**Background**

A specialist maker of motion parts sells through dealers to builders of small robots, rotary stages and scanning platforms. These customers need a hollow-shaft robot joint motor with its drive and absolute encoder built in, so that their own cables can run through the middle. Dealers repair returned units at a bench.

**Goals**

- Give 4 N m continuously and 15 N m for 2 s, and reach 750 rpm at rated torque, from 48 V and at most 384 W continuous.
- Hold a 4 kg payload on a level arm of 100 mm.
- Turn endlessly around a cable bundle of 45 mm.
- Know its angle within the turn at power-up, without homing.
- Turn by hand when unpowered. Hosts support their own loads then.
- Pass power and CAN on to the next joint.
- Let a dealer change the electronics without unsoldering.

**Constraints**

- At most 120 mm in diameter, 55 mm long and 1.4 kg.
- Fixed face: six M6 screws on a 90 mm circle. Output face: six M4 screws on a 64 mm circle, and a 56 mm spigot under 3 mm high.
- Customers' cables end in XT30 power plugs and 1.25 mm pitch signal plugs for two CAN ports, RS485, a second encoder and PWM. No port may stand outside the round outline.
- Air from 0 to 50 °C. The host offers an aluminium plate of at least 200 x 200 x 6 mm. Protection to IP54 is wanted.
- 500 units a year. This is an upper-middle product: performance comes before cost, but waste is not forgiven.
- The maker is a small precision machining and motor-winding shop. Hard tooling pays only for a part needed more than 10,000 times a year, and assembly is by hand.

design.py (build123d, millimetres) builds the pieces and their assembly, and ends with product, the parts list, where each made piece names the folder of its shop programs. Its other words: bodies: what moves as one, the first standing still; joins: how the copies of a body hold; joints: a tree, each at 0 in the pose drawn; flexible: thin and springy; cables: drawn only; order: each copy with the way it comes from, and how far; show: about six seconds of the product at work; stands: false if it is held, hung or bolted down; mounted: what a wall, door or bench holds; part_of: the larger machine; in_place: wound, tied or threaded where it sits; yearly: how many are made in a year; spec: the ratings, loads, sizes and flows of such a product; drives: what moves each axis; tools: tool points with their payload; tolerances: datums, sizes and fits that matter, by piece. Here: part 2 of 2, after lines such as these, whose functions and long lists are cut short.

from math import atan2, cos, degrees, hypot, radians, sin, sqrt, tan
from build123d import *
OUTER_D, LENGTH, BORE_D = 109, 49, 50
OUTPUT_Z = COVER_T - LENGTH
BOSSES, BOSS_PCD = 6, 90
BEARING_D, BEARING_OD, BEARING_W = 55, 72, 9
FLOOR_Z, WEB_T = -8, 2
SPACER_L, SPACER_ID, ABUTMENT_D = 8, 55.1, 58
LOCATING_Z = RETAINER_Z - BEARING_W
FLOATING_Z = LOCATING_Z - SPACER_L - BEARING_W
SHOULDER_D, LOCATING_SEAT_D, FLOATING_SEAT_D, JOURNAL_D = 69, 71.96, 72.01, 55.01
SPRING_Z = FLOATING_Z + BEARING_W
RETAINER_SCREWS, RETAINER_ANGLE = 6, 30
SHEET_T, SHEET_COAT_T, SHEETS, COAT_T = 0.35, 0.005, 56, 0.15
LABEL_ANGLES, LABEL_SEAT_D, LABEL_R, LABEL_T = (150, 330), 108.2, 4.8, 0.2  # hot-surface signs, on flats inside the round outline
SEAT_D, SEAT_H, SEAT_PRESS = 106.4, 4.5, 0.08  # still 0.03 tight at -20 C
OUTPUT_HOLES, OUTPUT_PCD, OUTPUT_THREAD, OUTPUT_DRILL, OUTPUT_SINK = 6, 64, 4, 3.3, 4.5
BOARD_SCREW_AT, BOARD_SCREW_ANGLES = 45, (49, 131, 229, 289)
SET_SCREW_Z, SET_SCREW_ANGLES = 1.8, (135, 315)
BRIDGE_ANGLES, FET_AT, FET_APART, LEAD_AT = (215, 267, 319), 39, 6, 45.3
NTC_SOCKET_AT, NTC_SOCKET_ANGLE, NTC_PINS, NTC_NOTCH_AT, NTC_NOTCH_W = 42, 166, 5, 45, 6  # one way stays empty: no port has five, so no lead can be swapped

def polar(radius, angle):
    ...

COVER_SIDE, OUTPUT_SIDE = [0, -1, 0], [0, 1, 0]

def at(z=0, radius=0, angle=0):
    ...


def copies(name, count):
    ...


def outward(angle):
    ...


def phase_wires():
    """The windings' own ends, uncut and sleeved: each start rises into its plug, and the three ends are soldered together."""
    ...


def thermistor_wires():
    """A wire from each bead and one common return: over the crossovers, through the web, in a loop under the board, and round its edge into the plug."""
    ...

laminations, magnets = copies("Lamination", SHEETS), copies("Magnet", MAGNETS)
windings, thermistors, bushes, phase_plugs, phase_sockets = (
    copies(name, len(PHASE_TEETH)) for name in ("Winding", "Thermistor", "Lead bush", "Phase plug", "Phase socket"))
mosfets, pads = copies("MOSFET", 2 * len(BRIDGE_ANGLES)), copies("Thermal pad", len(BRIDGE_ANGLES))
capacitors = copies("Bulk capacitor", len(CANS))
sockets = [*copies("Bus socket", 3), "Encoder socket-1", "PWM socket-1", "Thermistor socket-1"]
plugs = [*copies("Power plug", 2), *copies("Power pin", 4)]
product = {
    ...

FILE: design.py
    # The lock ring is tightened to 25 N m (2.3 kN); the spacer's spring keeps half of that at 45 K warmer, and two set screws clock it.
    "joins": [
        *[[a, b, "glue"] for a, b in zip(laminations, laminations[1:])],
        *[[sheet, "Base-1", "glue"] for sheet in laminations],
        *[["Slot insulation-1", sheet, "glue"] for sheet in (laminations[0], laminations[-1])],  # it adheres to every sheet
        *[[w, "Slot insulation-1", "glue"] for w in windings],  # wound on the coated teeth, and bonded by the impregnating varnish
        *[[bead, "Slot insulation-1", "glue"] for bead in thermistors],
        *[[ring, "Hub-1", "press"] for ring in copies("Bearing inner ring", 2)],
        ["Bearing outer ring-1", "Base-1", "press"],
        *[[bush, "Base-1", "press"] for bush in bushes],
        *[[plug, bush, "press"] for plug, bush in zip(phase_plugs, bushes)],
        ["Thermistor plug-1", "Thermistor socket-1", "snap"],
        ["Drum-1", "Hub-1", "press"],
        *[[m, seat, "glue"] for m in magnets for seat in ("Drum-1", "Hub-1")],
        ["Encoder ring-1", "Lock ring-1", "glue"],
        *[[part, "Drive board-1", "solder"] for part in (*mosfets, *sockets, *plugs, *phase_sockets, *capacitors, "Encoder sensor-1")],
        *[[pad, "Cover-1", "glue"] for pad in pads],  # by their own tack
        *[[label, "Base-1", "glue"] for label in copies("Warning label", len(LABEL_ANGLES))],
    ],
    "joints": [{"name": "output", "type": "hinge", "on": "stator", "moves": "rotor", "at": list(at(LOCATING_Z - SPACER_L / 2).position), "axis": OUTPUT_SIDE}],
    # Rated torque makes 22 W in the cold winding and 28 W at 95 C. Held in still air of 25 C with no heat sink, the case settles near 80 C;
    #   for the rating up to 50 C, the mounting face sits on metal of 1.5 K/W or less (aluminium 200 x 200 x 6). Peak torque lasts 2 s.
    "drives": [{"joint": "output", "by": [laminations[SHEETS // 2], "Magnet-1"], "rated": 4, "peak": 15, "speed": 4500, "brake": False}],
    "tools": [{"on": "Hub-1", "at": list(at(OUTPUT_Z).position), "payload_kg": 4}],
    # Rails: VBUS, 24 to 48 V from either XT30 (J1, J2 in parallel), 8 A and for 2 s 20 A, at which the drive limits it; stalled at 15 N m it takes
    #   9 A at 48 V and 19 A at 24 V. It feeds the three half bridges (40 kHz, 36 A crest a phase) over 160 uF of ceramics and 235 uF of electrolytics;
    #   +12V, 0.5 A from VBUS (U1): gate drivers; +5V, 0.4 A from +12V (U2): encoder and ports; +3V3, 0.2 A from +5V (U3): logic.
    # Motor: half bridges Q1 to Q6, drivers U11 to U13, through the sockets J11 to J13 to the plugs on the red, yellow and blue leads.
    # Thermistors, one a phase: white wires to the plug in J8, read by the controller U4. Encoder: U7 under the board, on SPI, without a cable.
    # There is no brake, fan or stop button. The host has the slow 15 A fuse, the contactor with precharge that cuts VBUS and the clamp for braking
    #   energy; its cables end at the ports, and a chain of joints shares the 15 A and 30 A peak of its first plug.
    # The board lifts off the phase plugs once its screws and the thermistors' plug are out.
    # Wires lie over each other where they cross, laced to the end turns and varnished with them
    "cables": phase_wires() + thermistor_wires(),
    "order": [
        {"put": ["Base-1"]},
        {"put": ["Bearing outer ring-1", "Bearing inner ring-1"], "from": COVER_SIDE, "travel": 30},  # into the warmed base
        {"put": ["Retainer-1"], "from": COVER_SIDE, "travel": 20},
        {"put": copies("Retainer screw", RETAINER_SCREWS), "from": COVER_SIDE, "travel": 25},
        {"group": "wound stator", "steps": [
            {"put": laminations[:1]},
            *[{"put": [sheet], "from": COVER_SIDE, "travel": 10} for sheet in laminations[1:]],
            {"put": ["Slot insulation-1"], "in_place": "poured"},  # a powder coat, fused on the hot stack
            {"put": thermistors, "from": COVER_SIDE, "travel": 15},
            *[{"put": [w], "in_place": "wound"} for w in windings]]},
        {"put": ["@wound stator"], "from": OUTPUT_SIDE, "travel": 35},  # its three stiff leads stand up through the open holes of the web
        {"put": bushes, "from": COVER_SIDE, "travel": 20},
        {"put": phase_plugs, "from": COVER_SIDE, "travel": 20},  # over the leads, and soldered in the open
        {"put": ["Spacer-1"], "from": OUTPUT_SIDE, "travel": 25},
        {"put": ["Wave spring-1"], "from": OUTPUT_SIDE, "travel": 25},
        {"group": "rotor", "steps": [
            {"put": ["Hub-1"]},
            {"put": ["Bearing outer ring-2", "Bearing inner ring-2"], "from": COVER_SIDE, "travel": 45},  # by a sleeve on its inner ring, the hub on the anvil
            {"put": ["Drum-1"], "from": COVER_SIDE, "travel": 55},  # warmed, with retaining compound
            {"put": magnets, "from": COVER_SIDE, "travel": 50}]},
        # The anvil backs the locating bearing's inner ring, and its pilot in the cable bore keeps the magnets off the core; the floating ring slides in.
        {"put": ["@rotor"], "from": OUTPUT_SIDE, "travel": 55},
        {"put": ["Shim-1"], "from": COVER_SIDE, "travel": 20},
        {"group": "code carrier", "steps": [{"put": ["Lock ring-1"]}, {"put": ["Encoder ring-1"], "from": COVER_SIDE, "travel": 20}]},
        {"put": ["@code carrier"], "from": COVER_SIDE, "travel": 20},
        *[{"put": [f"Set screw-{k}"], "from": outward(a), "travel": 10} for k, a in enumerate(SET_SCREW_ANGLES, 1)],
        {"group": "drive", "steps": [
            {"put": ["Drive board-1"]},
            {"put": ["Encoder sensor-1"], "from": OUTPUT_SIDE, "travel": 10},
            {"put": mosfets, "from": COVER_SIDE, "travel": 10},
            {"put": phase_sockets + capacitors, "from": OUTPUT_SIDE, "travel": 10},  # each can on a bead of silicone
            *[{"put": [socket], "from": COVER_SIDE, "travel": 10} for socket in sockets],
            {"put": ["Power plug-1", "Power pin-1", "Power pin-2"], "from": COVER_SIDE, "travel": 10},
            {"put": ["Power plug-2", "Power pin-3", "Power pin-4"], "from": COVER_SIDE, "travel": 10}]},
        {"put": ["@drive"], "from": COVER_SIDE, "travel": 20},
        {"put": copies("Board screw", len(BOARD_SCREW_ANGLES)), "from": COVER_SIDE, "travel": 20},
        {"put": ["Thermistor plug-1"], "from": outward(NTC_SOCKET_ANGLE), "travel": 5},
        {"group": "cover", "steps": [{"put": ["Cover-1"]}, {"put": pads, "from": OUTPUT_SIDE, "travel": 10}]},
        {"put": ["@cover"], "from": COVER_SIDE, "travel": 20},
        {"put": copies("Cover screw", BOSSES), "from": COVER_SIDE, "travel": 20},
        *[{"put": [f"Warning label-{k}"], "from": outward(a), "travel": 10} for k, a in enumerate(LABEL_ANGLES, 1)],
    ],
    "show": [{"move": {"output": 90}, "seconds": 1.2}, {"move": {"output": -90}, "seconds": 1.6}, {"move": {"output": 720}, "seconds": 3.2, "steady": True}],
    "tolerances": {  # bands on the sizes as drawn; the thin drum's is that of its mean diameter
        "Base": {"features": [{"at": [LOCATING_SEAT_D / 2, 0, LOCATING_Z + BEARING_W / 2], "size": [-0.005, 0.014]},  # 72 P6
                              {"at": [FLOATING_SEAT_D / 2, 0, FLOATING_Z + BEARING_W / 2], "size": "H6"},  # 72 G6
                              *[{"at": [*polar(LEAD_AT, a), FLOOR_Z - WEB_T / 2], "size": "H9"} for a in BRIDGE_ANGLES]]},
        "Hub": {"features": [{"at": [JOURNAL_D / 2, 0, SPRING_Z - OUTPUT_Z], "size": [-0.008, 0.011]},  # 55 k6
                             {"at": [(SEAT_D + SEAT_PRESS) / 2, 0, SEAT_H / 2], "size": [-0.012, 0.012]}]},
        "Drum": {"features": [{"at": [SEAT_D / 2, 0, SEAT_H / 2], "size": "JS7"}]},
    },
    "stands": False,
    "mounted": ["Base-1"],
    "part_of": "robot",
    "spec": {
        "size": [OUTER_D, LENGTH, OUTER_D], "grams": 1130, "volts": 48, "watts": 384,
        "mates": [["Base-1", f"PCD {BOSS_PCD}"], ["Hub-1", f"PCD {OUTPUT_PCD}"]],
        "loads": [{"joint": "output", "newton_metres": 15}],
    },
}
